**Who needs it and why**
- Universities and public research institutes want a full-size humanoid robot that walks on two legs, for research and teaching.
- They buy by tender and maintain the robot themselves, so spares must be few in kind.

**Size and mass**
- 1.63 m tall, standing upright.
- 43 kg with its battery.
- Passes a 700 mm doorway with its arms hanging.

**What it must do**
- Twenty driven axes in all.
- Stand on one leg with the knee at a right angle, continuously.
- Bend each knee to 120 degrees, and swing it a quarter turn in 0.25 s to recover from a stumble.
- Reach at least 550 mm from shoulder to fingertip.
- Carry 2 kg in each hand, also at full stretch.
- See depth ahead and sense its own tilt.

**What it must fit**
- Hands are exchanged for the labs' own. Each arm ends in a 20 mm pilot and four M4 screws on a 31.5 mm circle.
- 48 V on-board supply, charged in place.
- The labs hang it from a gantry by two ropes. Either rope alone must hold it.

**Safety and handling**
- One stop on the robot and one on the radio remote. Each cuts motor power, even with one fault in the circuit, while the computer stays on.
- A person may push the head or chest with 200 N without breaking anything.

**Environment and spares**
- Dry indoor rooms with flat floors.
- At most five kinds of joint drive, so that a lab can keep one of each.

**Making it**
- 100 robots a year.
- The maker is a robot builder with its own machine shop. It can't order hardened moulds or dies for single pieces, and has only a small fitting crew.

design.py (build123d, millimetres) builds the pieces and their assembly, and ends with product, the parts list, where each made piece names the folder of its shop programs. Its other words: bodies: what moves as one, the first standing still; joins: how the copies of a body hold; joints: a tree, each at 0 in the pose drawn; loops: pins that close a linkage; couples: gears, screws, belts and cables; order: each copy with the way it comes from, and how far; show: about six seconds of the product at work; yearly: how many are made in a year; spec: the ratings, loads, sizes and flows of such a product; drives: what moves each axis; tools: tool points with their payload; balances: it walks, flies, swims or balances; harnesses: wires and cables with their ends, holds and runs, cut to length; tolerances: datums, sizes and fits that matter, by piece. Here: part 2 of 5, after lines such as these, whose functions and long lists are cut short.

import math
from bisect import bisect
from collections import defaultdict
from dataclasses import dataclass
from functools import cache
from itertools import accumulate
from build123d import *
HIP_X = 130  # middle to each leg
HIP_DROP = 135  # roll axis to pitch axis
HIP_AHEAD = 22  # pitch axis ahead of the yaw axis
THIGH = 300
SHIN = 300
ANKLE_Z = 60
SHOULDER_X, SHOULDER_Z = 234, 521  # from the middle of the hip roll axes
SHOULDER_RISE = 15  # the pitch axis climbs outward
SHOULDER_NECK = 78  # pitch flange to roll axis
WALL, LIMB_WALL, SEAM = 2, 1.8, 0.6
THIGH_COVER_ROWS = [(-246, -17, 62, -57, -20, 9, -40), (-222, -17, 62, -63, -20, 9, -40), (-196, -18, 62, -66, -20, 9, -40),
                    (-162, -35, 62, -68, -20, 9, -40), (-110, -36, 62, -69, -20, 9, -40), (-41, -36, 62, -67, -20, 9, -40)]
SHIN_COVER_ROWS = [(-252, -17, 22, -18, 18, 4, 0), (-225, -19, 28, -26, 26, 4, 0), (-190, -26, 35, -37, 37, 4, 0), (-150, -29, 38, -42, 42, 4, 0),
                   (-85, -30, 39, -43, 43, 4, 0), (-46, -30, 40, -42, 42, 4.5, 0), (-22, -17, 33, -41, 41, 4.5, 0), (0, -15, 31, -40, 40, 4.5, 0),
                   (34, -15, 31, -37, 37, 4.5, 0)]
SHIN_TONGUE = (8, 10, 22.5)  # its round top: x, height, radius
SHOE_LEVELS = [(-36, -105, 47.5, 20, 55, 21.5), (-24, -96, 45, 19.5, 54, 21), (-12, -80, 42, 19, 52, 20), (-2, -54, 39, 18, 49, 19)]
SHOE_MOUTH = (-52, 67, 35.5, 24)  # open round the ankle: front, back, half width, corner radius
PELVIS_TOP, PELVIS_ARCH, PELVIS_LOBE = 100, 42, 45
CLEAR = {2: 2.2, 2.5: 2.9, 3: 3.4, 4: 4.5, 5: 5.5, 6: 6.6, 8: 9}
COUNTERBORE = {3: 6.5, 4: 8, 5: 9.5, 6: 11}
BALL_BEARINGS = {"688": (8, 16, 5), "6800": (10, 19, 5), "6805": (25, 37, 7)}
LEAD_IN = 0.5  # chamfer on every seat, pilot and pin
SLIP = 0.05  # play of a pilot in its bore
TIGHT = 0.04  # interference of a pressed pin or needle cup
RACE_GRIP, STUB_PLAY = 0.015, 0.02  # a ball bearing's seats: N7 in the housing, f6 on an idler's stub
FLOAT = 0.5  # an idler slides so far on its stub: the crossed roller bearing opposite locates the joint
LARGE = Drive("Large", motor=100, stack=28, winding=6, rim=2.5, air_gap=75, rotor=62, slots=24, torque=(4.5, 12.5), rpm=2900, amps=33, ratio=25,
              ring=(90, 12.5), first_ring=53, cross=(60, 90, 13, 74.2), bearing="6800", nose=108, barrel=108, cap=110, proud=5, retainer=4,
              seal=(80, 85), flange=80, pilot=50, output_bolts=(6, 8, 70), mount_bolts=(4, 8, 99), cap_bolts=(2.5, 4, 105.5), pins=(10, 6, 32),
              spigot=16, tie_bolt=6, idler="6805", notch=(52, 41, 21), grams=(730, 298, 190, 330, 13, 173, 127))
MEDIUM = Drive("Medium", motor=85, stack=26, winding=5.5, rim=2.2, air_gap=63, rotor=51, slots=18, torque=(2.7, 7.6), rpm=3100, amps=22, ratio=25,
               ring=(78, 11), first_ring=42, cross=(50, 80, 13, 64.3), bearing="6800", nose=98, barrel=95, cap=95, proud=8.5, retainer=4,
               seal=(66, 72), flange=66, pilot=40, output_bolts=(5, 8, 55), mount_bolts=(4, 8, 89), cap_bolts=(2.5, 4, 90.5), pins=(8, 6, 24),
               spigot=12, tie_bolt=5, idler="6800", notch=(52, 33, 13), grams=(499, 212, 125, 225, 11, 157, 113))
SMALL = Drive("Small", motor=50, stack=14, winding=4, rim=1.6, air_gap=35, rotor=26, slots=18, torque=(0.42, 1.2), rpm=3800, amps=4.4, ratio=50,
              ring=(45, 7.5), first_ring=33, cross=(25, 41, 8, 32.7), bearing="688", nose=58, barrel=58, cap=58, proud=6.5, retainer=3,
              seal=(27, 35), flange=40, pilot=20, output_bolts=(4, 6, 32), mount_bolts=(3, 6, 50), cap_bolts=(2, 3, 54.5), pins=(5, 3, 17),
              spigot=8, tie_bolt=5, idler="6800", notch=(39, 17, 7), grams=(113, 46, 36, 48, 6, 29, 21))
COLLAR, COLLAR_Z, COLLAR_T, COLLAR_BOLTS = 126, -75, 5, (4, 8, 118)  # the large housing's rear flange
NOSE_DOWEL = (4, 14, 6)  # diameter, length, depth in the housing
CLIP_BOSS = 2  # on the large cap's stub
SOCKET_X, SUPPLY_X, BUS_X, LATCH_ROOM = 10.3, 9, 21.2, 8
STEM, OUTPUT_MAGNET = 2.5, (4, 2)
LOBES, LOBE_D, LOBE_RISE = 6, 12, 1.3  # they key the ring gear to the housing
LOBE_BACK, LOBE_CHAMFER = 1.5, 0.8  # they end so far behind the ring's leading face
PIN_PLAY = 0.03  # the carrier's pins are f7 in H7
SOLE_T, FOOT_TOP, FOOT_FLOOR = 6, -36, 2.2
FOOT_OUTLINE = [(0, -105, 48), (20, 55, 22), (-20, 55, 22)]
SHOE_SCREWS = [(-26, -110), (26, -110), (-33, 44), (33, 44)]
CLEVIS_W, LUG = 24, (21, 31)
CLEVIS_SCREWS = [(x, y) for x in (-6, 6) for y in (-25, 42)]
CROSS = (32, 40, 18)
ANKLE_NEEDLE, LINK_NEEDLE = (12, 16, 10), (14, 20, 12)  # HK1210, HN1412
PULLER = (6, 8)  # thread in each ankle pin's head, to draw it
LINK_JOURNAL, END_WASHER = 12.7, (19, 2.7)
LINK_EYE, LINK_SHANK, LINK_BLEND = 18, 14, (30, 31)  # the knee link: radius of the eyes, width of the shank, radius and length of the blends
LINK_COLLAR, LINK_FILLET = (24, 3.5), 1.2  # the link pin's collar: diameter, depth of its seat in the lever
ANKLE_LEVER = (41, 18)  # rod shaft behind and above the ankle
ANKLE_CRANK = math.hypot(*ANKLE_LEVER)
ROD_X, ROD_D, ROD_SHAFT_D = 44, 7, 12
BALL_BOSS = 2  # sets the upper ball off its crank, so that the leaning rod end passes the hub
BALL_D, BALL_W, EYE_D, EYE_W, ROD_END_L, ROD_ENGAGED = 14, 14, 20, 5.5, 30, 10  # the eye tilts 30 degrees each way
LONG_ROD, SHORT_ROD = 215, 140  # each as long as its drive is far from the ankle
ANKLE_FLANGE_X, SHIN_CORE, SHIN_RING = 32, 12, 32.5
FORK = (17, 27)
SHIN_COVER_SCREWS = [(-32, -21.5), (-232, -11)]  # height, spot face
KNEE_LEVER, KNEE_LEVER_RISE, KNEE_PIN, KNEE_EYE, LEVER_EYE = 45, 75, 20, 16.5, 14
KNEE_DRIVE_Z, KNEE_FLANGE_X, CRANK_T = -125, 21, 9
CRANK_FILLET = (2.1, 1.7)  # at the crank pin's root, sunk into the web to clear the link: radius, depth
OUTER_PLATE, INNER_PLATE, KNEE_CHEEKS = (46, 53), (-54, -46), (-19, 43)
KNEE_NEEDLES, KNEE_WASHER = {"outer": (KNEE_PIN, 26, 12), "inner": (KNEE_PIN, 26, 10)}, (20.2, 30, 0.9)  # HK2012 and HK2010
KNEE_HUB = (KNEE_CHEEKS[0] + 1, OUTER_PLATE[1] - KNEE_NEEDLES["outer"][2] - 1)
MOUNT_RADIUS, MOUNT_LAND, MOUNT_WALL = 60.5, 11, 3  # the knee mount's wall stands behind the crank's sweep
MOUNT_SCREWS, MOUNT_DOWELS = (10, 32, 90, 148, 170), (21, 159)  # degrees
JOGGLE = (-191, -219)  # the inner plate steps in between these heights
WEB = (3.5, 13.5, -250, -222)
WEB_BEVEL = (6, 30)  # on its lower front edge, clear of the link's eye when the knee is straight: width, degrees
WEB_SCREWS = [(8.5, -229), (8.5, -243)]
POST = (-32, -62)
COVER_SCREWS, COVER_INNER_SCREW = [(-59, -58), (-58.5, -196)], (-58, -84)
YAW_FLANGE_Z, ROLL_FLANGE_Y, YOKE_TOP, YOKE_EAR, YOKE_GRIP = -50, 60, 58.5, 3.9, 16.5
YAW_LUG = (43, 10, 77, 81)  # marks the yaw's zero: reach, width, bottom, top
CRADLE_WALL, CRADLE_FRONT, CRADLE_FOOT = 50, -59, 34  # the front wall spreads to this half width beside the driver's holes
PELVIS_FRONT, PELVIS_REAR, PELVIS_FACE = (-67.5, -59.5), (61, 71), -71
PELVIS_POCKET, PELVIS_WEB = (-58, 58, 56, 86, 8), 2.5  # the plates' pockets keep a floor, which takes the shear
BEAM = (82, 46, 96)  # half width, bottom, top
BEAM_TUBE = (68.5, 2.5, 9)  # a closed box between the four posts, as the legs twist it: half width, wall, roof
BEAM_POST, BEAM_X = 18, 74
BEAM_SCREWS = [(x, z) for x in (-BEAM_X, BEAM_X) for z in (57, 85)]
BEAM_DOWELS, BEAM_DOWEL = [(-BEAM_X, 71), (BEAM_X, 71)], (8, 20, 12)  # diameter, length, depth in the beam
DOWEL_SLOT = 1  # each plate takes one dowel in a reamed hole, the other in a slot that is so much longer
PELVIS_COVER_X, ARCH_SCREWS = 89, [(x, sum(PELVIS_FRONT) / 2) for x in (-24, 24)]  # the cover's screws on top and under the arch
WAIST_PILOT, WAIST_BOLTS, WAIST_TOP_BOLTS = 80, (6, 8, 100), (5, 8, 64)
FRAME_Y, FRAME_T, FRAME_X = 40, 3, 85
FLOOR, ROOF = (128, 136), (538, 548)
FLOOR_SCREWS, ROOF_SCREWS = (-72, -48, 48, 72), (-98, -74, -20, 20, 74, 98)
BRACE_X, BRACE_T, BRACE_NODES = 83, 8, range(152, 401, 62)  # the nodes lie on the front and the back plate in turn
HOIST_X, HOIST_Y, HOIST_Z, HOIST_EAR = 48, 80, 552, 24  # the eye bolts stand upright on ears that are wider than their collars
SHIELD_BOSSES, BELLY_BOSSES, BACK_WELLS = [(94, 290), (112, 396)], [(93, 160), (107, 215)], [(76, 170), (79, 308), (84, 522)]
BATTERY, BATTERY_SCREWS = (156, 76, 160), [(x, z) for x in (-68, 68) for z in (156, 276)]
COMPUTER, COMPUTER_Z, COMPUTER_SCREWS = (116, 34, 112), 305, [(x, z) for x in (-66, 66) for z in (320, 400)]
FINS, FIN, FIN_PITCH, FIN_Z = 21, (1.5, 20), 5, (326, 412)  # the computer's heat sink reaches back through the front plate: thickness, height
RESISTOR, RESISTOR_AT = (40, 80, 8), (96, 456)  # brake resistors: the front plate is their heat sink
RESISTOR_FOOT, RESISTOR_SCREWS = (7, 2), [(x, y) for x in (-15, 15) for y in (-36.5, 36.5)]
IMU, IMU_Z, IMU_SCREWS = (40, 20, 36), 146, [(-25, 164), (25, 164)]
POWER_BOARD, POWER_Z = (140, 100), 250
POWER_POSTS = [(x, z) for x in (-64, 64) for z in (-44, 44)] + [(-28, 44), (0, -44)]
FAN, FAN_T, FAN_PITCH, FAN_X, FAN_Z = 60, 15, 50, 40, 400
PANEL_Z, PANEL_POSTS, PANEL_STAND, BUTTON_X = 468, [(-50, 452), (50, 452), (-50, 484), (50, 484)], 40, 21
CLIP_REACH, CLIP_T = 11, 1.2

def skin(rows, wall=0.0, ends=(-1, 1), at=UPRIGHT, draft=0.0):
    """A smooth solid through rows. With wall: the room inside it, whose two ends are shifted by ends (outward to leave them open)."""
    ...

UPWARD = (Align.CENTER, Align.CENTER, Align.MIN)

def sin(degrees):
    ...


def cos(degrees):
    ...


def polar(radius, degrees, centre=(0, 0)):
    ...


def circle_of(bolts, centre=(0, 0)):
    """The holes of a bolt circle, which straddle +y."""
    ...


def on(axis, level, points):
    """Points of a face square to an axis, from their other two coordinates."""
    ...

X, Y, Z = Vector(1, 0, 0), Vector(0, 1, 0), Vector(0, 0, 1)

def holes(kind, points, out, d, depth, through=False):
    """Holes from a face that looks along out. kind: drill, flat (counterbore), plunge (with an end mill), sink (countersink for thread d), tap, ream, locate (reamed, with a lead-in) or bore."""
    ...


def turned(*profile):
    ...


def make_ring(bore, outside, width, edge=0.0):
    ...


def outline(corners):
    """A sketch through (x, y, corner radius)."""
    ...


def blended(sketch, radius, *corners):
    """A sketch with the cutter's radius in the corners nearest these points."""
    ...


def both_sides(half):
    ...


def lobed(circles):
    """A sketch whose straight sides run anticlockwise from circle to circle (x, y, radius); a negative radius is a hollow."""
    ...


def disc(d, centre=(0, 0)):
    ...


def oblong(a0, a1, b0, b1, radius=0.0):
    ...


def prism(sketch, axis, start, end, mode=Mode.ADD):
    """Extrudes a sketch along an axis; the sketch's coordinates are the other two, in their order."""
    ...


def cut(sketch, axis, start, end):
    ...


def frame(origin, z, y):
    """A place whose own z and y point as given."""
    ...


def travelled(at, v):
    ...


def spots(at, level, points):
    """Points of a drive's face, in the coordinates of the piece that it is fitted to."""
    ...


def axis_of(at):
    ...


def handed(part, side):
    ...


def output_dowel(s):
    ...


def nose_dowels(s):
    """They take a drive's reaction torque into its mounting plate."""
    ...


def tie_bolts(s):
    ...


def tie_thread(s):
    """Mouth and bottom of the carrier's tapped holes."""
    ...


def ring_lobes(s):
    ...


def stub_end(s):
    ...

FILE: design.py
def gear_circles(s, ring):
    """Pitch radii of a stage's ring gear, planets and sun. Teeth aren't drawn"""
    pitch = ring * 0.45
    sun = pitch / (math.sqrt(s.ratio) - 1)
    return pitch, (pitch - sun) / 2, sun


def make_ring_gear(s):
    big, small, race = gear_circles(s, s.ring[0])[0], gear_circles(s, s.first_ring)[0], BALL_BEARINGS[s.bearing][1] / 2 - 1.25
    with BuildPart() as ring:  # both stages' rings in one
        turned((big, s.z_ring), (s.ring[0] / 2, s.z_ring, 0.3), (s.ring[0] / 2, s.z_shield), (s.first_ring / 2, s.z_shield), (s.first_ring / 2, s.z_races, 0.3),
               (race, s.z_races), (race, s.z_races + 0.8), (small, s.z_races + 0.8), (small, s.z_shield + 1), (big, s.z_shield + 1))
        with BuildPart() as lobes:
            with Locations(*on("z", s.z_shield, ring_lobes(s))):
                Cylinder((LOBE_D - SLIP) / 2, s.z_ring - s.z_shield - LOBE_BACK, align=UPWARD)
            chamfer(lobes.edges().group_by(Axis.Z)[-1], LOBE_CHAMFER)
            cut(disc(2 * big + 1), "z", s.z_shield, s.z_ring)
    return ring.part


def make_planet_train(s):
    """Output carrier with the planets of both stages, the second sun and the encoder stem, drawn as one"""
    (_, planet, sun), (_, first_planet, first_sun) = gear_circles(s, s.ring[0]), gear_circles(s, s.first_ring)
    first_front = s.z_races + 1.3 + s.ring[1] * 0.6
    with BuildPart() as train:
        prism(disc(s.cross[3] - 2), "z", s.z_carrier - 0.5, s.z_carrier)
        prism(disc(s.ring[0] - 10), "z", s.z_ring - 0.5, s.z_carrier - 0.5)
        prism(disc(s.spigot - SLIP), "z", s.z_carrier, tie_thread(s)[0] if s is SMALL else s.z_carrier + 4)
        with BuildPart() as pins:
            with Locations(*on("z", s.z_carrier, circle_of(s.pins))):
                Cylinder((s.pins[0] - PIN_PLAY) / 2, s.pins[0], align=UPWARD)
            chamfer(pins.edges().group_by(Axis.Z)[-1], LEAD_IN)
        for at in circle_of((0, 3, 2 * (sun + planet))):
            prism(disc(2 * planet - 0.4, at), "z", s.z_shield + 1.5, s.z_ring - 0.5)
        prism(disc(2 * sun), "z", first_front + 1, s.z_ring - 0.5)
        prism(disc(s.first_ring * 0.7), "z", first_front, first_front + 1.2)
        for at in circle_of((0, 3, 2 * (first_sun + first_planet))):
            prism(disc(2 * first_planet - 0.4, at), "z", s.z_races + 1.3, first_front)
        prism(disc(STEM), "z", s.z_magnet + OUTPUT_MAGNET[1], first_front)
        for at in tie_bolts(s):
            cut(disc(s.tie_bolt, at), "z", tie_thread(s)[1], s.z_bearing)
    return train.part


def make_sun_shaft(s):
    sun, shoulder = gear_circles(s, s.first_ring)[2], s.z_hexagon
    with BuildPart() as shaft:
        turned((0, s.z_races + 1 + s.ring[1] * 0.6), (sun, s.z_races + 1 + s.ring[1] * 0.6), (sun, s.z_races + 1), (s.shaft / 2 + 1.1, s.z_races + 1),
               (s.shaft / 2 + 1.1, s.z_races), (s.shaft / 2, s.z_races), (s.shaft / 2, shoulder), (0, shoulder))
        with BuildSketch(Plane.XY.offset(shoulder)):
            RegularPolygon(s.hexagon / 2, 6, major_radius=False)
        extrude(amount=s.z_magnet + OUTPUT_MAGNET[1] + 0.5 - shoulder)
        prism(disc(STEM + 0.5), "z", s.z_board, s.z_carrier, Mode.SUBTRACT)
    return shaft.part


def make_cross_outer_ring(s):
    _, outside, width, pitch = s.cross
    r, h = pitch / 2 + 0.25, width * 0.27
    with BuildPart() as ring:
        turned((r, 0), (outside / 2, 0, 0.3), (outside / 2, width, 0.3), (r, width), (r, width / 2 + h), (r + h, width / 2), (r, width / 2 - h))
    return ring.part


def make_cross_inner_ring(s):
    bore, _, width, pitch = s.cross
    r, h = pitch / 2, width * 0.27
    with BuildPart() as ring:  # the row of rollers is drawn as one ridge
        turned((bore / 2, 0, 0.5), (r - 0.25, 0), (r - 0.25, width / 2 - h - 0.25), (r + h, width / 2), (r - 0.25, width / 2 + h + 0.25), (r - 0.25, width), (bore / 2, width, 0.5))
    return ring.part


# ---------------------------------------------------------------- Where the drives sit in their links
LEVER_WAY = Vector(0, -cos(KNEE_LEVER_RISE), sin(KNEE_LEVER_RISE))
LEVER_PIN = (KNEE_LEVER * LEVER_WAY.Y, KNEE_LEVER * LEVER_WAY.Z)
ROLL_SEAT = frame((0, ROLL_FLANGE_Y, 0), -Y, (-sin(45), 0, cos(45)))  # its plugs lie behind the arch
ROLL_FACE = frame((0, ROLL_FLANGE_Y, 0), -Y, Z)
YAW_SEAT = frame((0, 0, YAW_FLANGE_Z), -Z, X)
YAW_FACE = frame((0, HIP_AHEAD, HIP_DROP + YAW_FLANGE_Z), -Z, Y)
PITCH_SEAT = frame((OUTER_PLATE[0], 0, 0), X, Y)
PITCH_FACE = frame((OUTER_PLATE[0], 0, 0), X, Z)
KNEE_SEAT = frame((KNEE_FLANGE_X, 0, KNEE_DRIVE_Z), X, Y)
KNEE_CLOCK = 45  # the knee drive is so turned in its seat that its sockets look back and down
UPPER_SEAT = frame((ANKLE_FLANGE_X, 0, LONG_ROD - SHIN), X, (0, cos(40), -sin(40)))
LOWER_SEAT = frame((-ANKLE_FLANGE_X, 0, SHORT_ROD - SHIN), -X, Y)
YOKE_COLLAR_SCREWS = [(y, z) for y, z in circle_of(COLLAR_BOLTS) if z > 0 and y > -30]
YOKE_BACK = max(YOKE_COLLAR_SCREWS)[0] + YOKE_EAR
# Cable clips: the screw's foot, with y towards the cable
HIP_CLIP = PITCH_SEAT * frame((0, 0, stub_end(LARGE) - CLIP_BOSS), -Z, (-sin(30), -cos(30), 0))  # on the axis, where the lead bends least
KNEE_CLIP = KNEE_SEAT * frame((0, 0, stub_end(LARGE) - CLIP_BOSS), -Z, (sin(40), -cos(40), 0))
ROLL_CLIP = frame((0, ROLL_FLANGE_Y - stub_end(MEDIUM), 0), Y, (sin(15), 0, cos(15)))
CRADLE_CLIP = frame((52, -4, -44), X, (0, sin(45), cos(45)))
YOKE_CLIP = frame((-18, YOKE_BACK, 51), Y, (sin(30), 0, -cos(30)))
THIGH_CLIP = frame((KNEE_CHEEKS[0] - 10, -16, -256), -X, Y)
SHIN_CLIP = UPPER_SEAT * frame((CLIP_REACH - SOCKET_X, 47, SMALL.z_board + 1.5), -Z, -X)  # in line with the plug, and clear of the lower crank
CALF_CLIP = frame((6, SHIN_RING, (LONG_ROD + SHORT_ROD) / 2 - SHIN), Y, -Z)


def nose_holes(s, seat, plate):
    holes("sink", spots(seat, plate - s.proud, circle_of(s.mount_bolts)), axis_of(seat), s.mount_bolts[0], plate, True)
    holes("drill", spots(seat, plate - s.proud, nose_dowels(s)), axis_of(seat), NOSE_DOWEL[0] + SLIP, plate, True)


def flange_holes(s, face, thickness, sunk=True):
    """Pilot bore, dowel hole and bolt circle of a plate on a drive's flange."""
    out, m = axis_of(face), s.output_bolts[0]
    holes("bore", spots(face, 0, [(0, 0)]), -out, s.pilot, thickness, True)
    holes("drill", spots(face, 0, output_dowel(s)), -out, s.dowel + 0.1, thickness, True)
    holes("sink" if sunk else "drill", spots(face, thickness, circle_of(s.output_bolts)), out, m if sunk else CLEAR[m], thickness, True)


def clip_hole(seat, depth=7, through=False):
    holes("tap", [tuple(seat.position)], axis_of(seat), 3, depth, through)


def boss_in(body, axis, at, d, start, end):
    """A round boss that ends inside a shell's wall; body is the skin at half the wall."""
    add(prism(disc(d, at), axis, start, end, Mode.PRIVATE) & body)


# ---------------------------------------------------------------- Foot
def make_sole():
    with BuildPart() as sole:
        prism(lobed(FOOT_OUTLINE), "z", -ANKLE_Z, -ANKLE_Z + SOLE_T)
        with BuildSketch(Plane.XY.offset(-ANKLE_Z)):  # the foot's screws come out through the sole
            with Locations(*SHOE_SCREWS):
                Circle(4.5)
            with Locations(*[(0, y) for x, y in CLEVIS_SCREWS if x > 0]):
                SlotOverall(23, 11)
        extrude(amount=SOLE_T, mode=Mode.SUBTRACT)
    return sole.part


def make_foot_plate():
    under = -ANKLE_Z + SOLE_T
    with BuildPart() as plate:
        prism(lobed(FOOT_OUTLINE), "z", under, FOOT_TOP)
        for side in (-1, 1):  # pockets beside the spine
            for pocket in ([(2, -151, 6.5), (35, -138, 30), (46, -107, 30), (43, -49, 6.5), (2, -49, 6.5)], [(12.5, -46, 6.5), (43, -46, 6.5), (38.5, 74.5, 19), (12.5, 74.5, 6.5)]):
                cut(outline([(side * x, y, r) for x, y, r in pocket]), "z", under + FOOT_FLOOR, FOOT_TOP)
        for start, end in ((-17, 34), (52, 74.5)):
            cut(oblong(-9.5, 9.5, start, end, 6.5), "z", under + FOOT_FLOOR, FOOT_TOP)
        holes("sink", on("z", under, SHOE_SCREWS), -Z, 3, FOOT_FLOOR, True)
        holes("flat", on("z", under, CLEVIS_SCREWS), -Z, COUNTERBORE[5], 7)
        holes("drill", on("z", under + 7, CLEVIS_SCREWS), -Z, CLEAR[5], FOOT_TOP - under - 7, True)
    return plate.part


def shoe_last(wall=0.0):
    """The shoe's body, or the room inside it; the instep lies flat, so its wall takes more of the length."""
    outlines = [Pos(0, 0, z) * lobed([(0, toe + 1.5 * wall, nose - wall), (x, y, r - wall), (-x, y, r - wall)]) for z, toe, nose, x, y, r in SHOE_LEVELS]
    return Solid.make_loft([sketch.faces()[0].outer_wire() for sketch in outlines])


def make_shoe():
    floor, top, (front, back, half, corner) = -ANKLE_Z + SOLE_T + FOOT_FLOOR, SHOE_LEVELS[-1][0], SHOE_MOUTH
    with BuildPart() as shoe:
        add(shoe_last())
        with BuildPart(mode=Mode.SUBTRACT):
            add(shoe_last(LIMB_WALL))
            cut(oblong(-60, 60, -170, 100) - oblong(-half, half, front, back, corner), "z", top - LIMB_WALL, 0)
        for x, y in SHOE_SCREWS:
            prism(disc(9, (x, y)), "z", floor, FOOT_TOP + 8)
            if y < 0:
                boss_in(shoe_last(LIMB_WALL / 2), "z", (x, y), 9, FOOT_TOP + 8, 0)
            else:
                add(prism(oblong(*sorted((x, 2 * x)), y - 2, y + 2), "z", FOOT_TOP + 0.5, FOOT_TOP + 8, Mode.PRIVATE) & shoe_last(LIMB_WALL / 2))
        holes("flat", on("z", floor, SHOE_SCREWS), -Z, 4, 7)
    return shoe.part


def make_foot_clevis():
    (near, far), (back, up) = LUG, ANKLE_LEVER
    with BuildPart() as clevis:
        prism(outline([(-far, FOOT_TOP, 0), (back + 9, FOOT_TOP, 0), (back + 9, up + 9, 8), (back - 5, up + 9, 6), (near, 12, 0), (near, -28, 5.5), (-near, -28, 5.5),
                       (-near, 12, 0), (-far, 12, 0)]), "x", -CLEVIS_W / 2, CLEVIS_W / 2)
        cut(oblong(-20, 20, 0, 20) - oblong(-CLEVIS_W / 2, CLEVIS_W / 2, -20, 12, 11.5), "y", -far, -near)  # the front lug is rounded
        holes("bore", [(0, -far, 0)], -Y, ANKLE_NEEDLE[1] - TIGHT, 2 * far, True)
        holes("flat", [(0, back + 9, 0)], Y, 19, back + 9 - far)
        holes("ream", [(CLEVIS_W / 2, back, up)], X, ROD_SHAFT_D, CLEVIS_W, True)
        holes("tap", on("z", FOOT_TOP, CLEVIS_SCREWS), -Z, 5, 11)
    return clevis.part


def make_ankle_cross():
    x, y, z = (v / 2 for v in CROSS)
    with BuildPart() as cross:
        prism(outline(both_sides([(9, -y, 1), (9, -9, 4.5), (x, -9, 1), (x, 9, 1), (9, 9, 4.5), (9, y, 1)])), "z", -z, z)
        holes("ream", [(0, y, 0)], Y, 10, 2 * y, True)
        holes("ream", [(x, 0, 0)], X, 10, 2 * x, True)
    return cross.part


def make_ankle_pin():
    """A headed pin: the journal lies above z = 0, the pressed stem below."""
    r, head, journal, stem = ANKLE_NEEDLE[0] / 2 - 0.015, ANKLE_NEEDLE[0] / 2 + 2.5, 11.2, 10
    with BuildPart() as pin:
        turned((0, -stem), (r - 0.985 + TIGHT / 2, -stem, LEAD_IN), (r - 0.985 + TIGHT / 2, 0), (r, 0, 0.3), (r, journal), (head, journal), (head, journal + 2, 0.5), (0, journal + 2))
        holes("tap", [(0, 0, journal + 2)], Z, *PULLER)
    return pin.part


def make_link_pin():
    """A stud as a cam follower has it: the pressed stem takes the link's 9.2 kN, the clamped collar its moment. The lever's face lies on z = 0."""
    (collar, seat), journal, stem = LINK_COLLAR, LINK_NEEDLE[0] / 2 - 0.015, (LINK_NEEDLE[0] + TIGHT) / 2
    root, end = 0.4 - LINK_FILLET, SHIN_CORE + 0.5 - KNEE_FLANGE_X - CRANK_T
    with BuildPart() as pin:
        turned((0, end), (stem, end, LEAD_IN), (stem, -seat), (collar / 2, -seat, 0.3), (collar / 2, root), (journal, root), (journal, LINK_JOURNAL, 0.3), (0, LINK_JOURNAL))
        for z, radius in ((root, LINK_FILLET), (-seat, LEAD_IN)):
            fillet(pin.edges().filter_by(GeomType.CIRCLE).filter_by_position(Axis.Z, z - 0.1, z + 0.1).sort_by(SortBy.RADIUS)[0], radius)
        holes("tap", [(0, 0, end)], -Z, 8, 12)
        holes("tap", [(0, 0, LINK_JOURNAL)], Z, 4, 7)
    return pin.part


def make_ankle_needle_bearing():
    return make_ring(*ANKLE_NEEDLE, 0.3)


def make_link_needle_bearing():
    return make_ring(*LINK_NEEDLE, 0.3)


def make_thrust_washer():
    return make_ring(12.2, 18, 0.9)


def make_rod_shaft():
    end = ROD_X - BALL_W / 2
    with BuildPart() as shaft:
        seat, r = ROD_SHAFT_D / 2 + TIGHT / 2, ROD_SHAFT_D / 2 - 0.1
        turned((0, -end), (r, -end, 0.5), (r, -CLEVIS_W / 2 - 1), (seat, -CLEVIS_W / 2), (seat, CLEVIS_W / 2), (r, CLEVIS_W / 2 + 1), (r, end, 0.5), (0, end))
        for way in (1, -1):
            holes("tap", [(0, 0, way * end)], Z * way, 6, 13)
    return shaft.part


def make_ankle_crank():
    with BuildPart() as crank:
        prism(lobed([(0, 0, 21), (0, -ANKLE_CRANK, 8)]), "z", 0, 5)
        prism(disc(16, (0, -ANKLE_CRANK)), "z", -5, 0)
        prism(disc(16, (0, -ANKLE_CRANK)), "z", 5, 5 + BALL_BOSS)
        flange_holes(SMALL, Location(), 5)
        holes("tap", [(0, -ANKLE_CRANK, 5 + BALL_BOSS)], Z, 6, 10 + BALL_BOSS, True)
    return crank.part


def make_ankle_rod(centres):
    """Right-hand thread at +z, left-hand at -z; each runs out in a relief."""
    end = centres / 2 - ROD_END_L + ROD_ENGAGED
    half = [(ROD_D / 2, end - 18), (2.3, end - 18), (2.3, end - 15), (3, end - 15), (3, end, 0.6), (0, end)]
    with BuildPart() as rod:
        turned(*[(r, -z, *rest) for r, z, *rest in half[::-1]], *half)
    return rod.part


def make_rod_end():
    with BuildPart() as eye:
        prism(disc(EYE_D), "y", -EYE_W / 2, EYE_W / 2)
        turned((0, -ROD_END_L), (5, -ROD_END_L), (5, -16), (3, -11), (3, -8), (0, -8))
        with BuildSketch(Plane.XY.offset(-ROD_END_L)):
            RegularPolygon(5.5, 6, major_radius=False)
        extrude(amount=5)
        cut(disc(6), "z", -ROD_END_L, -ROD_END_L + 12)
        Sphere(BALL_D / 2 + 0.03, mode=Mode.SUBTRACT)
    return eye.part


def make_rod_end_ball():
    neck = math.sqrt((BALL_D / 2) ** 2 - 4.2 ** 2)
    with BuildPart() as ball:
        with BuildSketch():
            with BuildLine():
                Polyline((4.2, neck), (4.2, BALL_W / 2), (3, BALL_W / 2), (3, -BALL_W / 2), (4.2, -BALL_W / 2), (4.2, -neck))
                ThreePointArc((4.2, -neck), (BALL_D / 2, 0), (4.2, neck))
            make_face()
        revolve(axis=Axis.Y)
    return ball.part


def make_hexagon(across, height, bore):
    with BuildPart() as nut:
        with BuildSketch():
            RegularPolygon(across / 2, 6, major_radius=False)
            Circle(bore / 2, mode=Mode.SUBTRACT)
        extrude(amount=height)
    return nut.part


def make_locknut():
    return make_hexagon(10, 3, 6)

# ---------------------------------------------------------------- Shin
def make_shin_frame(side):
    upper, lower, plate = LONG_ROD - SHIN, SHORT_ROD - SHIN, ANKLE_FLANGE_X - 1
    head = [(0, 0, KNEE_EYE), (*LEVER_PIN, LEVER_EYE), (0, upper, SHIN_RING)]
    side_view = [*head, (0, lower, SHIN_RING), (-112, -250, -100), (0, -SHIN, 12), (112, -250, -100), (0, lower, SHIN_RING), (0, upper, SHIN_RING)]
    with BuildPart() as shin:
        prism(lobed(side_view), "x", -SHIN_CORE, SHIN_CORE)
        cut(oblong(-40, 40, 0, 70) - lobed([(0, 0, KNEE_EYE), (-14, -2, KNEE_EYE - 1), (0, upper, SHIN_RING)]), "x", -SHIN_CORE, SHIN_CORE)  # the lever stands on the outer side only
        prism(lobed(head), "x", SHIN_CORE, KNEE_FLANGE_X + CRANK_T)
        prism(disc(2 * SHIN_RING - 2, (0, upper)), "x", SHIN_CORE, plate)
        prism(disc(2 * SHIN_RING - 2, (0, lower)), "x", -plate, -SHIN_CORE)
        prism(disc(KNEE_WASHER[1] - 1), "x", *KNEE_HUB)
        with BuildPart():  # the fork for the ankle cross
            prism(lobed(side_view), "x", -30, 30)
            prism(outline(both_sides([(FORK[1], -SHIN - 13, 0), (FORK[1], -281, 20), (21, -260, 4), (SHIN_CORE, -253, 7), (SHIN_CORE, -240, 0)])), "y", -20, 20, Mode.INTERSECT)
        cut(oblong(-FORK[0], FORK[0], -SHIN - 30, -264, 7), "y", -20, 20)
        for way in (1, -1):  # pockets
            cut(outline([(-21, -193, 5.5), (21, -193, 5.5), (10, -226, 5.5), (-10, -226, 5.5)]), "x", *sorted((way * 2, way * 40)))
            cut(outline([(-24, -15, 5.5), (15, -15, 5.5), (23, -53, 5.5), (-26.5, -53, 5.5)]), "x", *sorted((way * 6, way * 40)))
        cut(outline([(46, upper, 0), (8, upper + 38, 0), (8, upper + 52, 0), (46, upper + 52, 0)]), "x", ANKLE_FLANGE_X - 6, plate)  # way for the upper crank's boss
        holes("drill", [(SHIN_CORE, -21.5, (upper + lower) / 2)], X, 17, 2 * SHIN_CORE, True)
        x, y, z = SHIN_CLIP.position  # a boss for the clip
        prism(blended(oblong(24, SHIN_RING, z - 16, z + 12) + disc(11, (y, z)), 5.5, (SHIN_RING, z - 5), (SHIN_RING, z + 5)), "x", -SHIN_CORE, 0)
        prism(disc(11, (y, z)), "x", x, -SHIN_CORE)
        for clip in (SHIN_CLIP, CALF_CLIP):
            clip_hole(clip)
        for seat in (UPPER_SEAT, LOWER_SEAT):
            mouth = -ANKLE_FLANGE_X - SHIN_CORE
            holes("bore", spots(seat, mouth, [(0, 0)]), -axis_of(seat), SMALL.nose, -mouth - SMALL.proud)
            cut(disc(SMALL.flange + 1, (0, seat.position.Z)), "x", -plate, plate)
            nose_holes(SMALL, seat, SMALL.proud - 1)
        holes("bore", [(KNEE_HUB[1], 0, 0)], X, KNEE_PIN, KNEE_HUB[1] - KNEE_HUB[0], True)
        collar_seat = KNEE_FLANGE_X + CRANK_T - LINK_COLLAR[1]
        cut(disc(LINK_COLLAR[0] + 0.5, LEVER_PIN), "x", collar_seat, plate)
        holes("locate", [(collar_seat, *LEVER_PIN)], X, LINK_NEEDLE[0], collar_seat - SHIN_CORE, True)
        holes("bore", [(FORK[1], 0, -SHIN)], X, ANKLE_NEEDLE[1] - TIGHT, 2 * FORK[1], True)
        for z, face in SHIN_COVER_SCREWS:
            holes("flat", [(0, face - 10, z)], -Y, 10, 10)
            holes("flat", [(0, 5 - face, z)], Y, COUNTERBORE[3], 5 - 2 * face - 15)
            holes("drill", [(0, face, z)], -Y, CLEAR[3], 15, True)
    return handed(shin.part, side)


@cache
def left_shin_cover():
    with BuildPart() as cover:
        add(skin(SHIN_COVER_ROWS))
        add(skin(SHIN_COVER_ROWS, LIMB_WALL), mode=Mode.SUBTRACT)
        cut(outline([(60, -270, 0), (60, 40, 0), (-28, 40, 0), (-31.5, -48, 0), (-20, -60, 0), (-20, -190, 0), (-12.6, -225, 0), (-11, -270, 0)]), "x", -50, 50)
        x, z, radius = SHIN_TONGUE
        cut(oblong(-50, 50, z, 50) - disc(2 * radius, (x, z)), "y", -60, 0)
        for rod in (LONG_ROD, SHORT_ROD):
            cut(disc(2 * SHIN_RING + 1.5, (0, rod - SHIN)), "x", -50, 50)
        for z, face in SHIN_COVER_SCREWS:
            boss_in(skin(SHIN_COVER_ROWS, LIMB_WALL / 2), "y", (0, z), 9, -60, face)
            holes("flat", [(0, face, z)], Y, 4, 7)
    return cover.part


def make_shin_cover(side):
    return handed(left_shin_cover(), side)


# ---------------------------------------------------------------- Knee and thigh
def make_knee_pin():
    """Pressed into the shin; its ends are the raceways of the two needle bearings."""
    start, end, journal, seat = KNEE_CHEEKS[0] - KNEE_NEEDLES["inner"][2], OUTER_PLATE[1], KNEE_PIN / 2 - 0.015, (KNEE_PIN + TIGHT) / 2
    with BuildPart() as pin:
        turned((7, start), (journal, start, LEAD_IN), (journal, KNEE_HUB[0]), (seat, KNEE_HUB[0] + 1), (seat, KNEE_HUB[1] - 1), (journal, KNEE_HUB[1]),
               (journal, end, LEAD_IN), (7, end))
    return pin.part


def mount_holes(angles):
    return [polar(MOUNT_RADIUS, angle) for angle in angles]


def bent_slot(radius, width, start, end):
    """A slot round the origin between two angles."""
    with BuildSketch(mode=Mode.PRIVATE) as slot:
        SlotArc(Edge.make_circle(radius, start_angle=start, end_angle=end), width)
    return slot.sketch


def make_knee_mount():
    """Holds the knee drive's nose, and takes the link's pull straight into the outer thigh plate. It lies as the drive does"""
    face, skirt, bore = OUTER_PLATE[0] - KNEE_FLANGE_X, -LARGE.proud - 3, MOUNT_RADIUS - MOUNT_LAND / 2
    first, last, rim = MOUNT_SCREWS[0], MOUNT_SCREWS[-1], bore + MOUNT_WALL + 0.5
    with BuildPart() as mount:
        wall = bent_slot(MOUNT_RADIUS, MOUNT_LAND, first, last)
        prism(blended(wall + disc(2 * rim), 6.5, polar(rim, first - 5), polar(rim, last + 5)), "z", skirt, -1)
        prism(wall, "z", -1, face)
        for start, end in (MOUNT_SCREWS[1:3], MOUNT_SCREWS[2:4]):  # the wall is thin between its three lands
            cut(bent_slot(bore + MOUNT_WALL + 8, 16, start + 12, end - 12), "z", skirt, face)
        cut(disc(LARGE.nose), "z", skirt, -LARGE.proud)
        cut(disc(LARGE.flange + 2), "z", skirt, 0)
        nose_holes(LARGE, Rot(0, 0, -KNEE_CLOCK), LARGE.proud - 1)
        holes("drill", spots(Rot(0, 0, KNEE_CLOCK), -1, nose_dowels(LARGE)), Z, NOSE_DOWEL[0] + SLIP, LARGE.proud - 1, True)  # for the other leg
        holes("tap", on("z", face, mount_holes(MOUNT_SCREWS)), Z, 6, 15)
        holes("ream", on("z", face, mount_holes(MOUNT_DOWELS)), Z, 5, 7)
    return mount.part


def make_knee_crank(grinding=0.0):
    """The crank pin is in one with the web: it bears up to 9.2 kN."""
    journal, (radius, depth) = LINK_NEEDLE[0] - 0.03, CRANK_FILLET
    with BuildPart() as crank:
        prism(lobed([(0, 0, 43), (0, -KNEE_LEVER, 13)]), "z", 0, CRANK_T)
        for angle in (0, 45, 135, 180):
            cut(disc(16, polar(45, angle)), "z", 0, CRANK_T)
        prism(disc(journal + 2 * grinding, (0, -KNEE_LEVER)), "z", CRANK_T, CRANK_T + LINK_JOURNAL)
        prism(disc(journal + 2 * radius, (0, -KNEE_LEVER)), "z", CRANK_T, CRANK_T + radius - depth)
        with Locations((0, -KNEE_LEVER, CRANK_T + radius - depth)):
            Torus(journal / 2 + radius, radius, mode=Mode.SUBTRACT)
        flange_holes(LARGE, Location(), CRANK_T)
        holes("tap", [(0, -KNEE_LEVER, CRANK_T + LINK_JOURNAL)], Z, 4, 7)
    return crank.part


def make_end_washer():
    d, thickness = END_WASHER
    with BuildPart() as washer:
        prism(disc(d), "z", 0, thickness)
        holes("sink", [(0, 0, thickness)], Z, 4, thickness, True)
    return washer.part


def make_knee_link():
    span, (blend, neck) = THIGH + KNEE_DRIVE_Z, LINK_BLEND
    flank = blend + LINK_SHANK / 2
    with BuildPart() as link:
        prism(lobed([(0, 0, LINK_EYE), (-flank, -neck, -blend), (-flank, neck - span, -blend), (0, -span, LINK_EYE), (flank, neck - span, -blend), (flank, -neck, -blend)]),
              "z", 0, LINK_NEEDLE[2])
        holes("bore", on("z", LINK_NEEDLE[2], [(0, 0), (0, -span)]), Z, LINK_NEEDLE[1] - TIGHT, LINK_NEEDLE[2], True)
    return link.part


def make_outer_thigh_plate(side):
    inside, outside = OUTER_PLATE
    _, cup, width = KNEE_NEEDLES["outer"]
    with BuildPart() as plate:
        prism(lobed([(0, 0, 44), (-45, -60, 22), (-44, -196, 22), (-38, -240, 20), (0, -THIGH, 24), (56, -250, -40), (40, -212, -24), (0, KNEE_DRIVE_Z, 69), (100, -38, -58)]),
              "x", inside, outside)
        prism(disc(47, (0, -THIGH)), "x", KNEE_CHEEKS[1], inside)
        prism(disc(KNEE_WASHER[1], (0, -THIGH)), "x", outside - width, inside)
        for pocket in ([(-57, -76), (-4, -76), (-57, -122)], [(2, -80), (28, -84), (50, -108), (50, -142), (28, -166), (2, -170), (-52, -127)],
                       [(-57, -132), (-4, -175), (-4, -200), (-50, -186)], [(-50, -194), (-3, -208), (-3, -270), (-46, -244)]):
            cut(outline([(y, z, 5.5) for y, z in pocket]), "x", inside + 1.5, outside)  # truss pockets
        flange_holes(LARGE, PITCH_FACE, outside - inside)
        holes("bore", [(outside - width, 0, -THIGH)], -X, cup - TIGHT, width, True)
        holes("sink", spots(KNEE_SEAT, outside - KNEE_FLANGE_X, mount_holes(MOUNT_SCREWS)), X, 6, outside - inside, True)
        holes("drill", spots(KNEE_SEAT, inside - KNEE_FLANGE_X, mount_holes(MOUNT_DOWELS)), -X, 5 + SLIP, outside - inside, True)
        holes("sink", on("x", outside, [*WEB_SCREWS, POST]), X, 5, outside - inside, True)
        holes("sink", on("x", outside, COVER_SCREWS), X, 3, outside - inside, True)
    return handed(plate.part, side)


def make_inner_thigh_plate(side):
    (outside, inside), cheek = INNER_PLATE, KNEE_CHEEKS[0]
    _, cup, width = KNEE_NEEDLES["inner"]
    _, idler, idler_width = BALL_BEARINGS[LARGE.idler]
    with BuildPart() as plate:
        prism(lobed([(0, 0, 23), (-52, -84, 12), (0, KNEE_DRIVE_Z, 64), (-90, -240, -60), (0, -THIGH, 24), (56, -250, -40), (46, -214, -30), (0, KNEE_DRIVE_Z, 64), (60, -40, -36)]),
              "x", outside, cheek)
        prism(outline([(outside, 40, 0), (outside, JOGGLE[0], 0), (cheek - 10, JOGGLE[1] - 3, 5), (cheek - 10, -340, 0), (cheek, -340, 0), (cheek, JOGGLE[1], 0), (inside, JOGGLE[0] + 3, 5),
                       (inside, 40, 0)]), "y", -80, 80, Mode.INTERSECT)
        cut(outline([(-19, -28, 5.5), (14, -28, 5.5), (18, -62, 5.5), (-21, -62, 5.5)]), "x", outside, inside)
        cut(disc(LARGE.barrel, (0, KNEE_DRIVE_Z)), "x", outside, inside)
        holes("tap", spots(KNEE_SEAT, COLLAR_Z, circle_of(COLLAR_BOLTS)), -X, 4, inside - outside, True)
        holes("bore", [(inside, 0, 0)], X, idler - RACE_GRIP, idler_width)
        cut(disc(idler - 4), "x", outside, inside)
        holes("bore", [(cheek, 0, -THIGH)], X, cup - TIGHT, width, True)
        holes("sink", on("x", cheek - 10, WEB_SCREWS), -X, 5, 10, True)
        holes("sink", [(outside, *POST)], -X, 5, inside - outside, True)
        holes("sink", [(outside, *COVER_INNER_SCREW)], -X, 3, inside - outside, True)
        clip_hole(THIGH_CLIP, 10, True)
    return handed(plate.part, side)


def make_thigh_web():
    half, (width, slope) = (OUTER_PLATE[0] - KNEE_CHEEKS[0]) / 2, WEB_BEVEL
    with BuildPart() as web:
        prism(oblong(-half, half, WEB[2], WEB[3]), "y", WEB[0], WEB[1])
        cut(outline([(WEB[0], WEB[2], 0), (WEB[0] + width * sin(slope) / cos(slope), WEB[2], 0), (WEB[0], WEB[2] + width, 0)]), "x", -half, half)
        cut(oblong(-15, 15, WEB[2] + 5, WEB[3] - 5, 5.5), "y", WEB[0], WEB[1] - 3)
        for way in (1, -1):
            holes("tap", on("x", way * half, WEB_SCREWS), X * way, 5, 12)
    return web.part


def make_thigh_post():
    with BuildPart() as post:
        turned((0, INNER_PLATE[1]), (5.5, INNER_PLATE[1], 0.5), (5.5, OUTER_PLATE[0], 0.5), (0, OUTER_PLATE[0]))
        holes("tap", [(0, 0, OUTER_PLATE[0])], Z, 5, 12)
        holes("tap", [(0, 0, INNER_PLATE[1])], -Z, 5, 12)
    return post.part


@cache
def left_thigh_cover():
    edge, middle = OUTER_PLATE[0], skin(THIGH_COVER_ROWS, LIMB_WALL / 2)
    with BuildPart() as cover:
        add(skin(THIGH_COVER_ROWS))
        add(skin(THIGH_COVER_ROWS, LIMB_WALL), mode=Mode.SUBTRACT)
        prism(oblong(-60, edge - SEAM, -300, 0), "y", -90, -44, Mode.INTERSECT)
        cut(disc(LARGE.barrel + 3, (0, KNEE_DRIVE_Z)), "x", -60, 0)
        cut(disc(COLLAR + 5), "x", -60, 0)
        for y, z in COVER_SCREWS:
            prism(disc(8.5, (y, z)), "x", edge - 10, edge)
            add(prism(oblong(-80, y, z - 3, z + 3), "x", edge - 10, edge - 1, Mode.PRIVATE) & middle)
        prism(disc(8.5, COVER_INNER_SCREW), "x", INNER_PLATE[1], -31)
        holes("flat", on("x", edge, COVER_SCREWS), X, 4, 7)
        holes("flat", [(INNER_PLATE[1], *COVER_INNER_SCREW)], -X, 4, 7)
    return cover.part


def make_thigh_cover(side):
    return handed(left_thigh_cover(), side)


# ---------------------------------------------------------------- Hip and pelvis
def make_hip_yoke(side):
    collar, face, ring = OUTER_PLATE[0] + COLLAR_Z, OUTER_PLATE[0] - 1, LARGE.nose / 2 + 3
    neck = MEDIUM.flange + 2
    front, back, top = HIP_AHEAD - neck / 2, HIP_AHEAD + neck / 2, YAW_FACE.position.Z
    with BuildPart() as yoke:
        ears = [(y, z, YOKE_EAR) for y, z in sorted(YOKE_COLLAR_SCREWS, reverse=True)]
        sector = outline([(0, 0, 0), (70, 17, 0), (70, YOKE_TOP, 0), (-70, YOKE_TOP, 0), (-70, -30, 0)])
        saddle, block = lobed([(0, 0, ring), *ears]), lobed([(0, 0, ring), ears[0], (YOKE_BACK - 1, top, 1), ears[-1]])
        prism(saddle & sector, "x", collar, face)
        prism(saddle, "x", face - 9, face)
        prism(block & sector, "x", collar, neck / 2 + 0.5)
        prism(disc(neck, (0, HIP_AHEAD)), "z", YOKE_TOP, top)
        reach, width, low, high = YAW_LUG
        lug = disc(neck, (0, HIP_AHEAD)) + oblong(0, reach, HIP_AHEAD - width / 2, HIP_AHEAD + width / 2, 2)
        prism(blended(lug, 6.5, *[(neck / 2, HIP_AHEAD + way * width / 2) for way in (1, -1)]), "z", YOKE_TOP, high)
        cut(oblong(front, back, YOKE_TOP, low), "x", neck / 2 + 0.5, face)
        cut(oblong(front, back, 0, COLLAR / 2 + 1), "x", -neck, collar)  # room for the drive's collar
        cut(disc(LARGE.nose), "x", collar, OUTER_PLATE[0] - LARGE.proud)
        cut(disc(LARGE.flange + 2), "x", 0, face)
        nose_holes(LARGE, PITCH_SEAT, LARGE.proud - 1)
        holes("tap", on("x", collar, YOKE_COLLAR_SCREWS), -X, 4, 11)
        clip_hole(YOKE_CLIP, 5)
        holes("bore", [(0, HIP_AHEAD, top)], Z, MEDIUM.pilot, top - 32, True)
        holes("drill", spots(YAW_FACE, 0, output_dowel(MEDIUM)), Z, MEDIUM.dowel + 0.1, 4)
        holes("drill", spots(YAW_FACE, 0, circle_of(MEDIUM.output_bolts)), Z, CLEAR[5], YOKE_GRIP, True)
        holes("flat", spots(YAW_FACE, top - 10, circle_of(MEDIUM.output_bolts)), -Z, COUNTERBORE[5], top - 10 - YOKE_GRIP)
    return handed(yoke.part, side)


def make_hip_cradle():
    floor, seat = YAW_FLANGE_Z + 1, YAW_FLANGE_Z + MEDIUM.proud
    stub, _, width = BALL_BEARINGS["6805"]
    with BuildPart() as cradle:
        prism(outline(both_sides([(CRADLE_FOOT, CRADLE_FRONT, 0), (52, -24, 16), (52, 24, 16), (35, ROLL_FLANGE_Y, 0)])), "z", floor, seat + 2.5)
        prism(outline(both_sides([(35, floor, 0), (35, 35, 34)])), "y", CRADLE_WALL, ROLL_FLANGE_Y)
        prism(outline(both_sides([(CRADLE_FOOT, floor, 0), (CRADLE_FOOT, -30, 6), (19, -15, 6.5), (19, 17, 18)])), "y", CRADLE_FRONT, -CRADLE_WALL)
        prism(disc(stub - STUB_PLAY), "y", CRADLE_FRONT - FLOAT - width, CRADLE_FRONT)
        holes("drill", [(0, CRADLE_FRONT - FLOAT - width, 0)], -Y, 17, FLOAT + width - CRADLE_FRONT - CRADLE_WALL, True)
        cut(disc(MEDIUM.nose), "z", seat, seat + 2.5)
        cut(disc(MEDIUM.flange + 2), "z", floor, seat)
        nose_holes(MEDIUM, YAW_SEAT, MEDIUM.proud - 1)
        holes("bore", [(0, ROLL_FLANGE_Y, 0)], Y, MEDIUM.pilot, 10, True)
        holes("drill", spots(ROLL_FACE, 0, output_dowel(MEDIUM)), Y, MEDIUM.dowel + 0.1, 10, True)
        holes("drill", spots(ROLL_FACE, 0, circle_of(MEDIUM.output_bolts)), Y, CLEAR[5], 10, True)
        holes("flat", spots(ROLL_FACE, ROLL_FLANGE_Y - CRADLE_FRONT, circle_of(MEDIUM.output_bolts)), -Y, 10, ROLL_FLANGE_Y - CRADLE_FRONT - 5)  # through the front wall, for the driver
        for way in (1, -1):
            holes("tap", [(way * CRADLE_CLIP.position.X, *tuple(CRADLE_CLIP.position)[1:])], X * way, 3, 7)
    return cradle.part


def arch(lobe, shoulder, hollow):
    half = [(54, PELVIS_ARCH - 14, -hollow), (HIP_X, 0, lobe), (92, PELVIS_TOP - 30, shoulder)]
    return lobed(half + [(-x, z, r) for x, z, r in half[::-1]])


def pelvis_plate_holes(outside, inside, sunk):
    out = Y * math.copysign(1, outside)
    holes("sink" if sunk else "drill", on("y", outside, BEAM_SCREWS), out, 8 if sunk else CLEAR[8], abs(outside - inside), True)
    holes("locate", on("y", inside, BEAM_DOWELS[:1]), -out, BEAM_DOWEL[0], abs(outside - inside), True)
    x, z = BEAM_DOWELS[1]
    cut(lobed([(x + way * DOWEL_SLOT / 2, z, (BEAM_DOWEL[0] + PIN_PLAY) / 2) for way in (1, -1)]), "y", *sorted((outside, inside)))
    holes("tap", on("z", BEAM[2], [(x, (outside + inside) / 2) for x in (-PELVIS_COVER_X, PELVIS_COVER_X)]), Z, 3, 7)


def make_pelvis_front_plate():
    outside, inside = PELVIS_FRONT
    _, race, width = BALL_BEARINGS["6805"]
    with BuildPart() as plate:
        prism(arch(25, 26, 18), "y", outside, inside)
        cut(oblong(*PELVIS_POCKET), "y", outside + PELVIS_WEB, inside)
        for way in (1, -1):
            cut(outline([(way * x, z, 6.5) for x, z in [(89, 83), (107, 83), (138, 28), (108, 12), (89, 32)]]), "y", outside + PELVIS_WEB, inside)
            holes("bore", [(way * HIP_X, inside, 0)], Y, race - RACE_GRIP, width)
            cut(disc(race - 4, (way * HIP_X, 0)), "y", outside, inside)
        pelvis_plate_holes(outside, inside, sunk=True)
        holes("tap", on("z", BEAM[1], ARCH_SCREWS), -Z, 3, 7)
    return plate.part


def make_pelvis_rear_plate():
    inside, outside = PELVIS_REAR
    with BuildPart() as plate:
        prism(arch(52.5, 26, 18), "y", inside, outside)
        cut(oblong(*PELVIS_POCKET), "y", inside + PELVIS_WEB, outside)
        for way in (1, -1):
            holes("bore", [(way * HIP_X, outside, 0)], Y, MEDIUM.nose, 2.5)
            cut(disc(MEDIUM.flange + 2, (way * HIP_X, 0)), "y", inside, outside)
            nose_holes(MEDIUM, Pos(way * HIP_X, 0, 0) * Rot(0, 45 - 45 * way, 0) * ROLL_SEAT, MEDIUM.proud - 1)
        pelvis_plate_holes(outside, inside, sunk=False)
    return plate.part


def make_pelvis_beam():
    half, bottom, top = BEAM
    tube, wall, roof = BEAM_TUBE
    front, back = PELVIS_FRONT[1], PELVIS_REAR[0]
    with BuildPart() as beam:
        prism(outline(both_sides([(half, front, 0), (half, front + BEAM_POST, 2), (tube, front + BEAM_POST, 8.5), (tube, back - BEAM_POST, 8.5), (half, back - BEAM_POST, 2),
                                  (half, back, 0)])), "z", bottom, top)
        cut(oblong(wall - tube, tube - wall, bottom + wall, top - roof, 8.5), "y", front, back)
        holes("bore", [(0, 0, top)], Z, WAIST_PILOT, roof, True)
        holes("tap", on("z", top, circle_of(WAIST_BOLTS)), Z, 6, roof, True)
        for y, out in ((front, -Y), (back, Y)):
            holes("tap", on("y", y, BEAM_SCREWS), out, 8, BEAM_POST + 4, True)
            holes("ream", on("y", y, BEAM_DOWELS), out, BEAM_DOWEL[0], BEAM_DOWEL[2] + 1)
    return beam.part


def make_pelvis_cover():
    screws = [(x, sum(plate) / 2) for x in (-PELVIS_COVER_X, PELVIS_COVER_X) for plate in (PELVIS_FRONT, PELVIS_REAR)]
    with BuildPart() as cover:
        prism(arch(PELVIS_LOBE, 30, 14), "y", PELVIS_FACE, PELVIS_REAR[1])
        fillet(cover.edges().group_by(Axis.Y)[0], 6)
        with BuildPart(mode=Mode.SUBTRACT) as room:
            prism(arch(PELVIS_LOBE - WALL, 30 - WALL, 14 + WALL), "y", PELVIS_FACE + WALL, PELVIS_REAR[1])
            fillet(room.edges().group_by(Axis.Y)[0], 6 - WALL)
        cut(outline([(CRADLE_FRONT - 1, -60, 0), (CRADLE_FRONT - 1, 70, 0), (-36, 93, 12), (90, 93, 0), (90, -60, 0)]), "x", -200, 200)  # only the top runs back
        cut(lobed([(0, 0, 58), (0, 100, 58)]), "z", BEAM[2], PELVIS_TOP)
        for at in screws:
            prism(disc(8, at), "z", BEAM[2], PELVIS_TOP - 1)
        holes("sink", on("z", PELVIS_TOP, screws), Z, 3, PELVIS_TOP - BEAM[2], True)
        for at in ARCH_SCREWS:
            prism(disc(6.5, at), "z", PELVIS_ARCH + 1, BEAM[1])
        holes("drill", on("z", PELVIS_ARCH, ARCH_SCREWS), -Z, CLEAR[3], BEAM[1] - PELVIS_ARCH, True)
    return cover.part


def make_waist_column():
    foot, top = BEAM[2], FLOOR[0]
    with BuildPart() as column:
        turned((35.5, foot - 3), (WAIST_PILOT / 2 - SLIP / 2, foot - 3, LEAD_IN), (WAIST_PILOT / 2 - SLIP / 2, foot), (56.5, foot), (56.5, foot + 5, 0.5), (39, foot + 5), (39, top, 0.5),
               (25 - SLIP / 2, top), (25 - SLIP / 2, top + 3, LEAD_IN), (22.5, top + 3), (22.5, top - 10), (35.5, top - 10))
        holes("drill", on("z", foot + 5, circle_of(WAIST_BOLTS)), Z, CLEAR[6], 5, True)
        holes("tap", on("z", top, circle_of(WAIST_TOP_BOLTS)), Z, 5, 10, True)
    return column.part


# ---------------------------------------------------------------- Torso frame
NECK_FRAME = frame((SHOULDER_X, 0, SHOULDER_Z), (-cos(SHOULDER_RISE), 0, -sin(SHOULDER_RISE)), Y)  # z runs from the shoulder ball into the torso
SHOULDER_SEAT = NECK_FRAME * frame((0, 0, SHOULDER_NECK), -Z, Y)
SHOULDER_SCREWS = [(x, -5) for x in (-27, 27)]
BACK_Y = FRAME_Y + FRAME_T
RESISTOR_SEAT = frame((RESISTOR_AT[0], -FRAME_Y, RESISTOR_AT[1]), Y, Z)
LEG_CLIP = frame((61, BACK_Y, 152), Y, -X)
ARM_CLIP = frame((123, BACK_Y, 500), Y, (sin(35), 0, -cos(35)))  # well back from the plate's edge, so that the lead sways in a wide bend


def mirrored(points):
    return [(way * x, z) for x, z in points for way in (1, -1)]


def frame_screws():
    shoulder = [travelled(SHOULDER_SEAT, (x, 0, z)) for x, z in SHOULDER_SCREWS]
    return [(x, sum(FLOOR) / 2) for x in FLOOR_SCREWS] + [(x, sum(ROOF) / 2) for x in ROOF_SCREWS] + mirrored([(p.X, p.Z) for p in shoulder])


def brace_screws(way):
    """In the front plate (-1) or the back plate (1)."""
    return mirrored([(BRACE_X, z) for z in BRACE_NODES[way > 0::2]])


def make_frame_brace():
    """A zigzag between the two plates, which takes the torso's fore-and-aft shear."""
    def edge(way):
        corners = []
        for k, z in enumerate(BRACE_NODES):
            if (k % 2 > 0) == (way > 0):
                corners += [(way * FRAME_Y, z - 4.5, 0), (way * FRAME_Y, z + 4.5, 0)]
            elif z in (BRACE_NODES[0], BRACE_NODES[-1]):
                corners.append((8 - FRAME_Y, z + (4.5 if k else -4.5), 0))
            else:
                corners.append((way * (6 - FRAME_Y), z, 4.5))
        return corners

    with BuildPart() as brace:
        prism(outline(edge(1) + edge(-1)[::-1]), "x", -BRACE_T / 2, BRACE_T / 2)
        for way in (1, -1):
            holes("tap", on("y", way * FRAME_Y, [(0, z) for z in BRACE_NODES[way > 0::2]]), Y * way, 4, 8)
    return brace.part


def frame_outline(flank):
    low, high = sorted((travelled(SHOULDER_SEAT, (x, 0, 0.5)) for x in (-33, 33)), key=lambda p: p.Z)
    return outline(both_sides([(FRAME_X, FLOOR[0] - 2, 4), *flank, (low.X, low.Z, 3), (high.X, high.Z, 3), (110, ROOF[1] + 1, 6)]))


def make_frame_front():
    with BuildPart() as plate:
        prism(frame_outline([(99, 152, 6), (114, 219, 5), (FRAME_X, 234, 8), (FRAME_X, 270, 8), (104, 290, 5), (FRAME_X, 310, 8), (FRAME_X, 365, 10), (118, 390, 6)]), "y", -BACK_Y, -FRAME_Y)
        for half in ([(54, 180, 8), (72, 222, 8), (72, 248, 8), (54, 292, 8)], [(68, 438, 10), (68, 502, 6), (120, 502, 10), (120, 534, 10)]):
            cut(outline(both_sides(half)), "y", -BACK_Y, -FRAME_Y)
        cut(oblong(-FINS * FIN_PITCH / 2, FINS * FIN_PITCH / 2, COMPUTER_Z + 2, FIN_Z[1] + 2, 3), "y", -BACK_Y, -FRAME_Y)
        for window in ((-58, -32, 143, 171), (-18, 18, 143, 171), (32, 58, 143, 171)):
            cut(oblong(*window, 10), "y", -BACK_Y, -FRAME_Y)
        holes("drill", on("y", -BACK_Y, frame_screws() + brace_screws(-1) + BATTERY_SCREWS), -Y, CLEAR[4], FRAME_T, True)
        holes("drill", on("y", -BACK_Y, mirrored(SHIELD_BOSSES + BELLY_BOSSES)), -Y, CLEAR[3], FRAME_T, True)
        holes("tap", on("y", -BACK_Y, COMPUTER_SCREWS + IMU_SCREWS + mirrored([(x, z) for x, _, z in spots(RESISTOR_SEAT, 0, RESISTOR_SCREWS)])), -Y, 3, FRAME_T, True)
    return plate.part

def fan_screws(x):
    return [(x + a * FAN_PITCH / 2, FAN_Z + b * FAN_PITCH / 2) for a in (1, -1) for b in (1, -1)]


def make_frame_back():
    plugs = travelled(SHOULDER_SEAT, (0, 0, SMALL.z_board - 4))
    with BuildPart() as plate:
        ears = [(FRAME_X + out, z + up, 5) for z in BRACE_NODES[1::2] for out, up in ((0, -14), (6, 0), (0, 14))]
        prism(frame_outline([*ears, (FRAME_X, 412, 20)]), "y", FRAME_Y, BACK_Y)
        for window in ((-42, 42, 142, 198), (-68, 68, 214, 286), (-70, 70, 302, 364), (-42, 42, 440, 490), (-78, -57, 440, 490), (57, 78, 440, 490),
                       (-76, -36, 500, 530), (-24, 24, 500, 534), (36, 76, 500, 530)):
            cut(oblong(*window, 8), "y", FRAME_Y, BACK_Y)
        for way in (1, -1):
            cut(disc(FAN - 3, (way * FAN_X, FAN_Z)), "y", FRAME_Y, BACK_Y)
            cut(Pos(way * plugs.X, plugs.Z) * Rot(0, 0, way * SHOULDER_RISE) * oblong(-11, 11, -22, 22, 4), "y", FRAME_Y, BACK_Y)
            cut(oblong(way * HOIST_X - HOIST_EAR / 2 - 1, way * HOIST_X + HOIST_EAR / 2 + 1, ROOF[0] - 0.5, ROOF[1] + 5), "y", FRAME_Y, BACK_Y)
        holes("drill", on("y", BACK_Y, frame_screws() + brace_screws(1)), Y, CLEAR[4], FRAME_T, True)
        posts = [(-x, POWER_Z + z) for x, z in POWER_POSTS]
        holes("tap", on("y", BACK_Y, posts + PANEL_POSTS + fan_screws(FAN_X) + fan_screws(-FAN_X) + mirrored(BACK_WELLS)), Y, 3, FRAME_T, True)
        holes("tap", on("y", BACK_Y, mirrored([(c.position.X, c.position.Z) for c in (LEG_CLIP, ARM_CLIP)])), Y, 3, FRAME_T, True)
    return plate.part


def edge_threads(points):
    for way in (1, -1):
        holes("tap", on("y", way * FRAME_Y, points), Y * way, 4, 11)


def make_frame_floor():
    with BuildPart() as plate:
        prism(oblong(-80, 80, -FRAME_Y, FRAME_Y), "z", *FLOOR)
        for way in (1, -1):
            cut(oblong(way * 45, way * 73, -24, 24, 6.5), "z", *FLOOR)
        holes("bore", [(0, 0, FLOOR[0])], -Z, 50, FLOOR[1] - FLOOR[0], True)
        holes("sink", on("z", FLOOR[1], circle_of(WAIST_TOP_BOLTS)), Z, 5, FLOOR[1] - FLOOR[0], True)
        edge_threads([(x, sum(FLOOR) / 2) for x in FLOOR_SCREWS])
    return plate.part
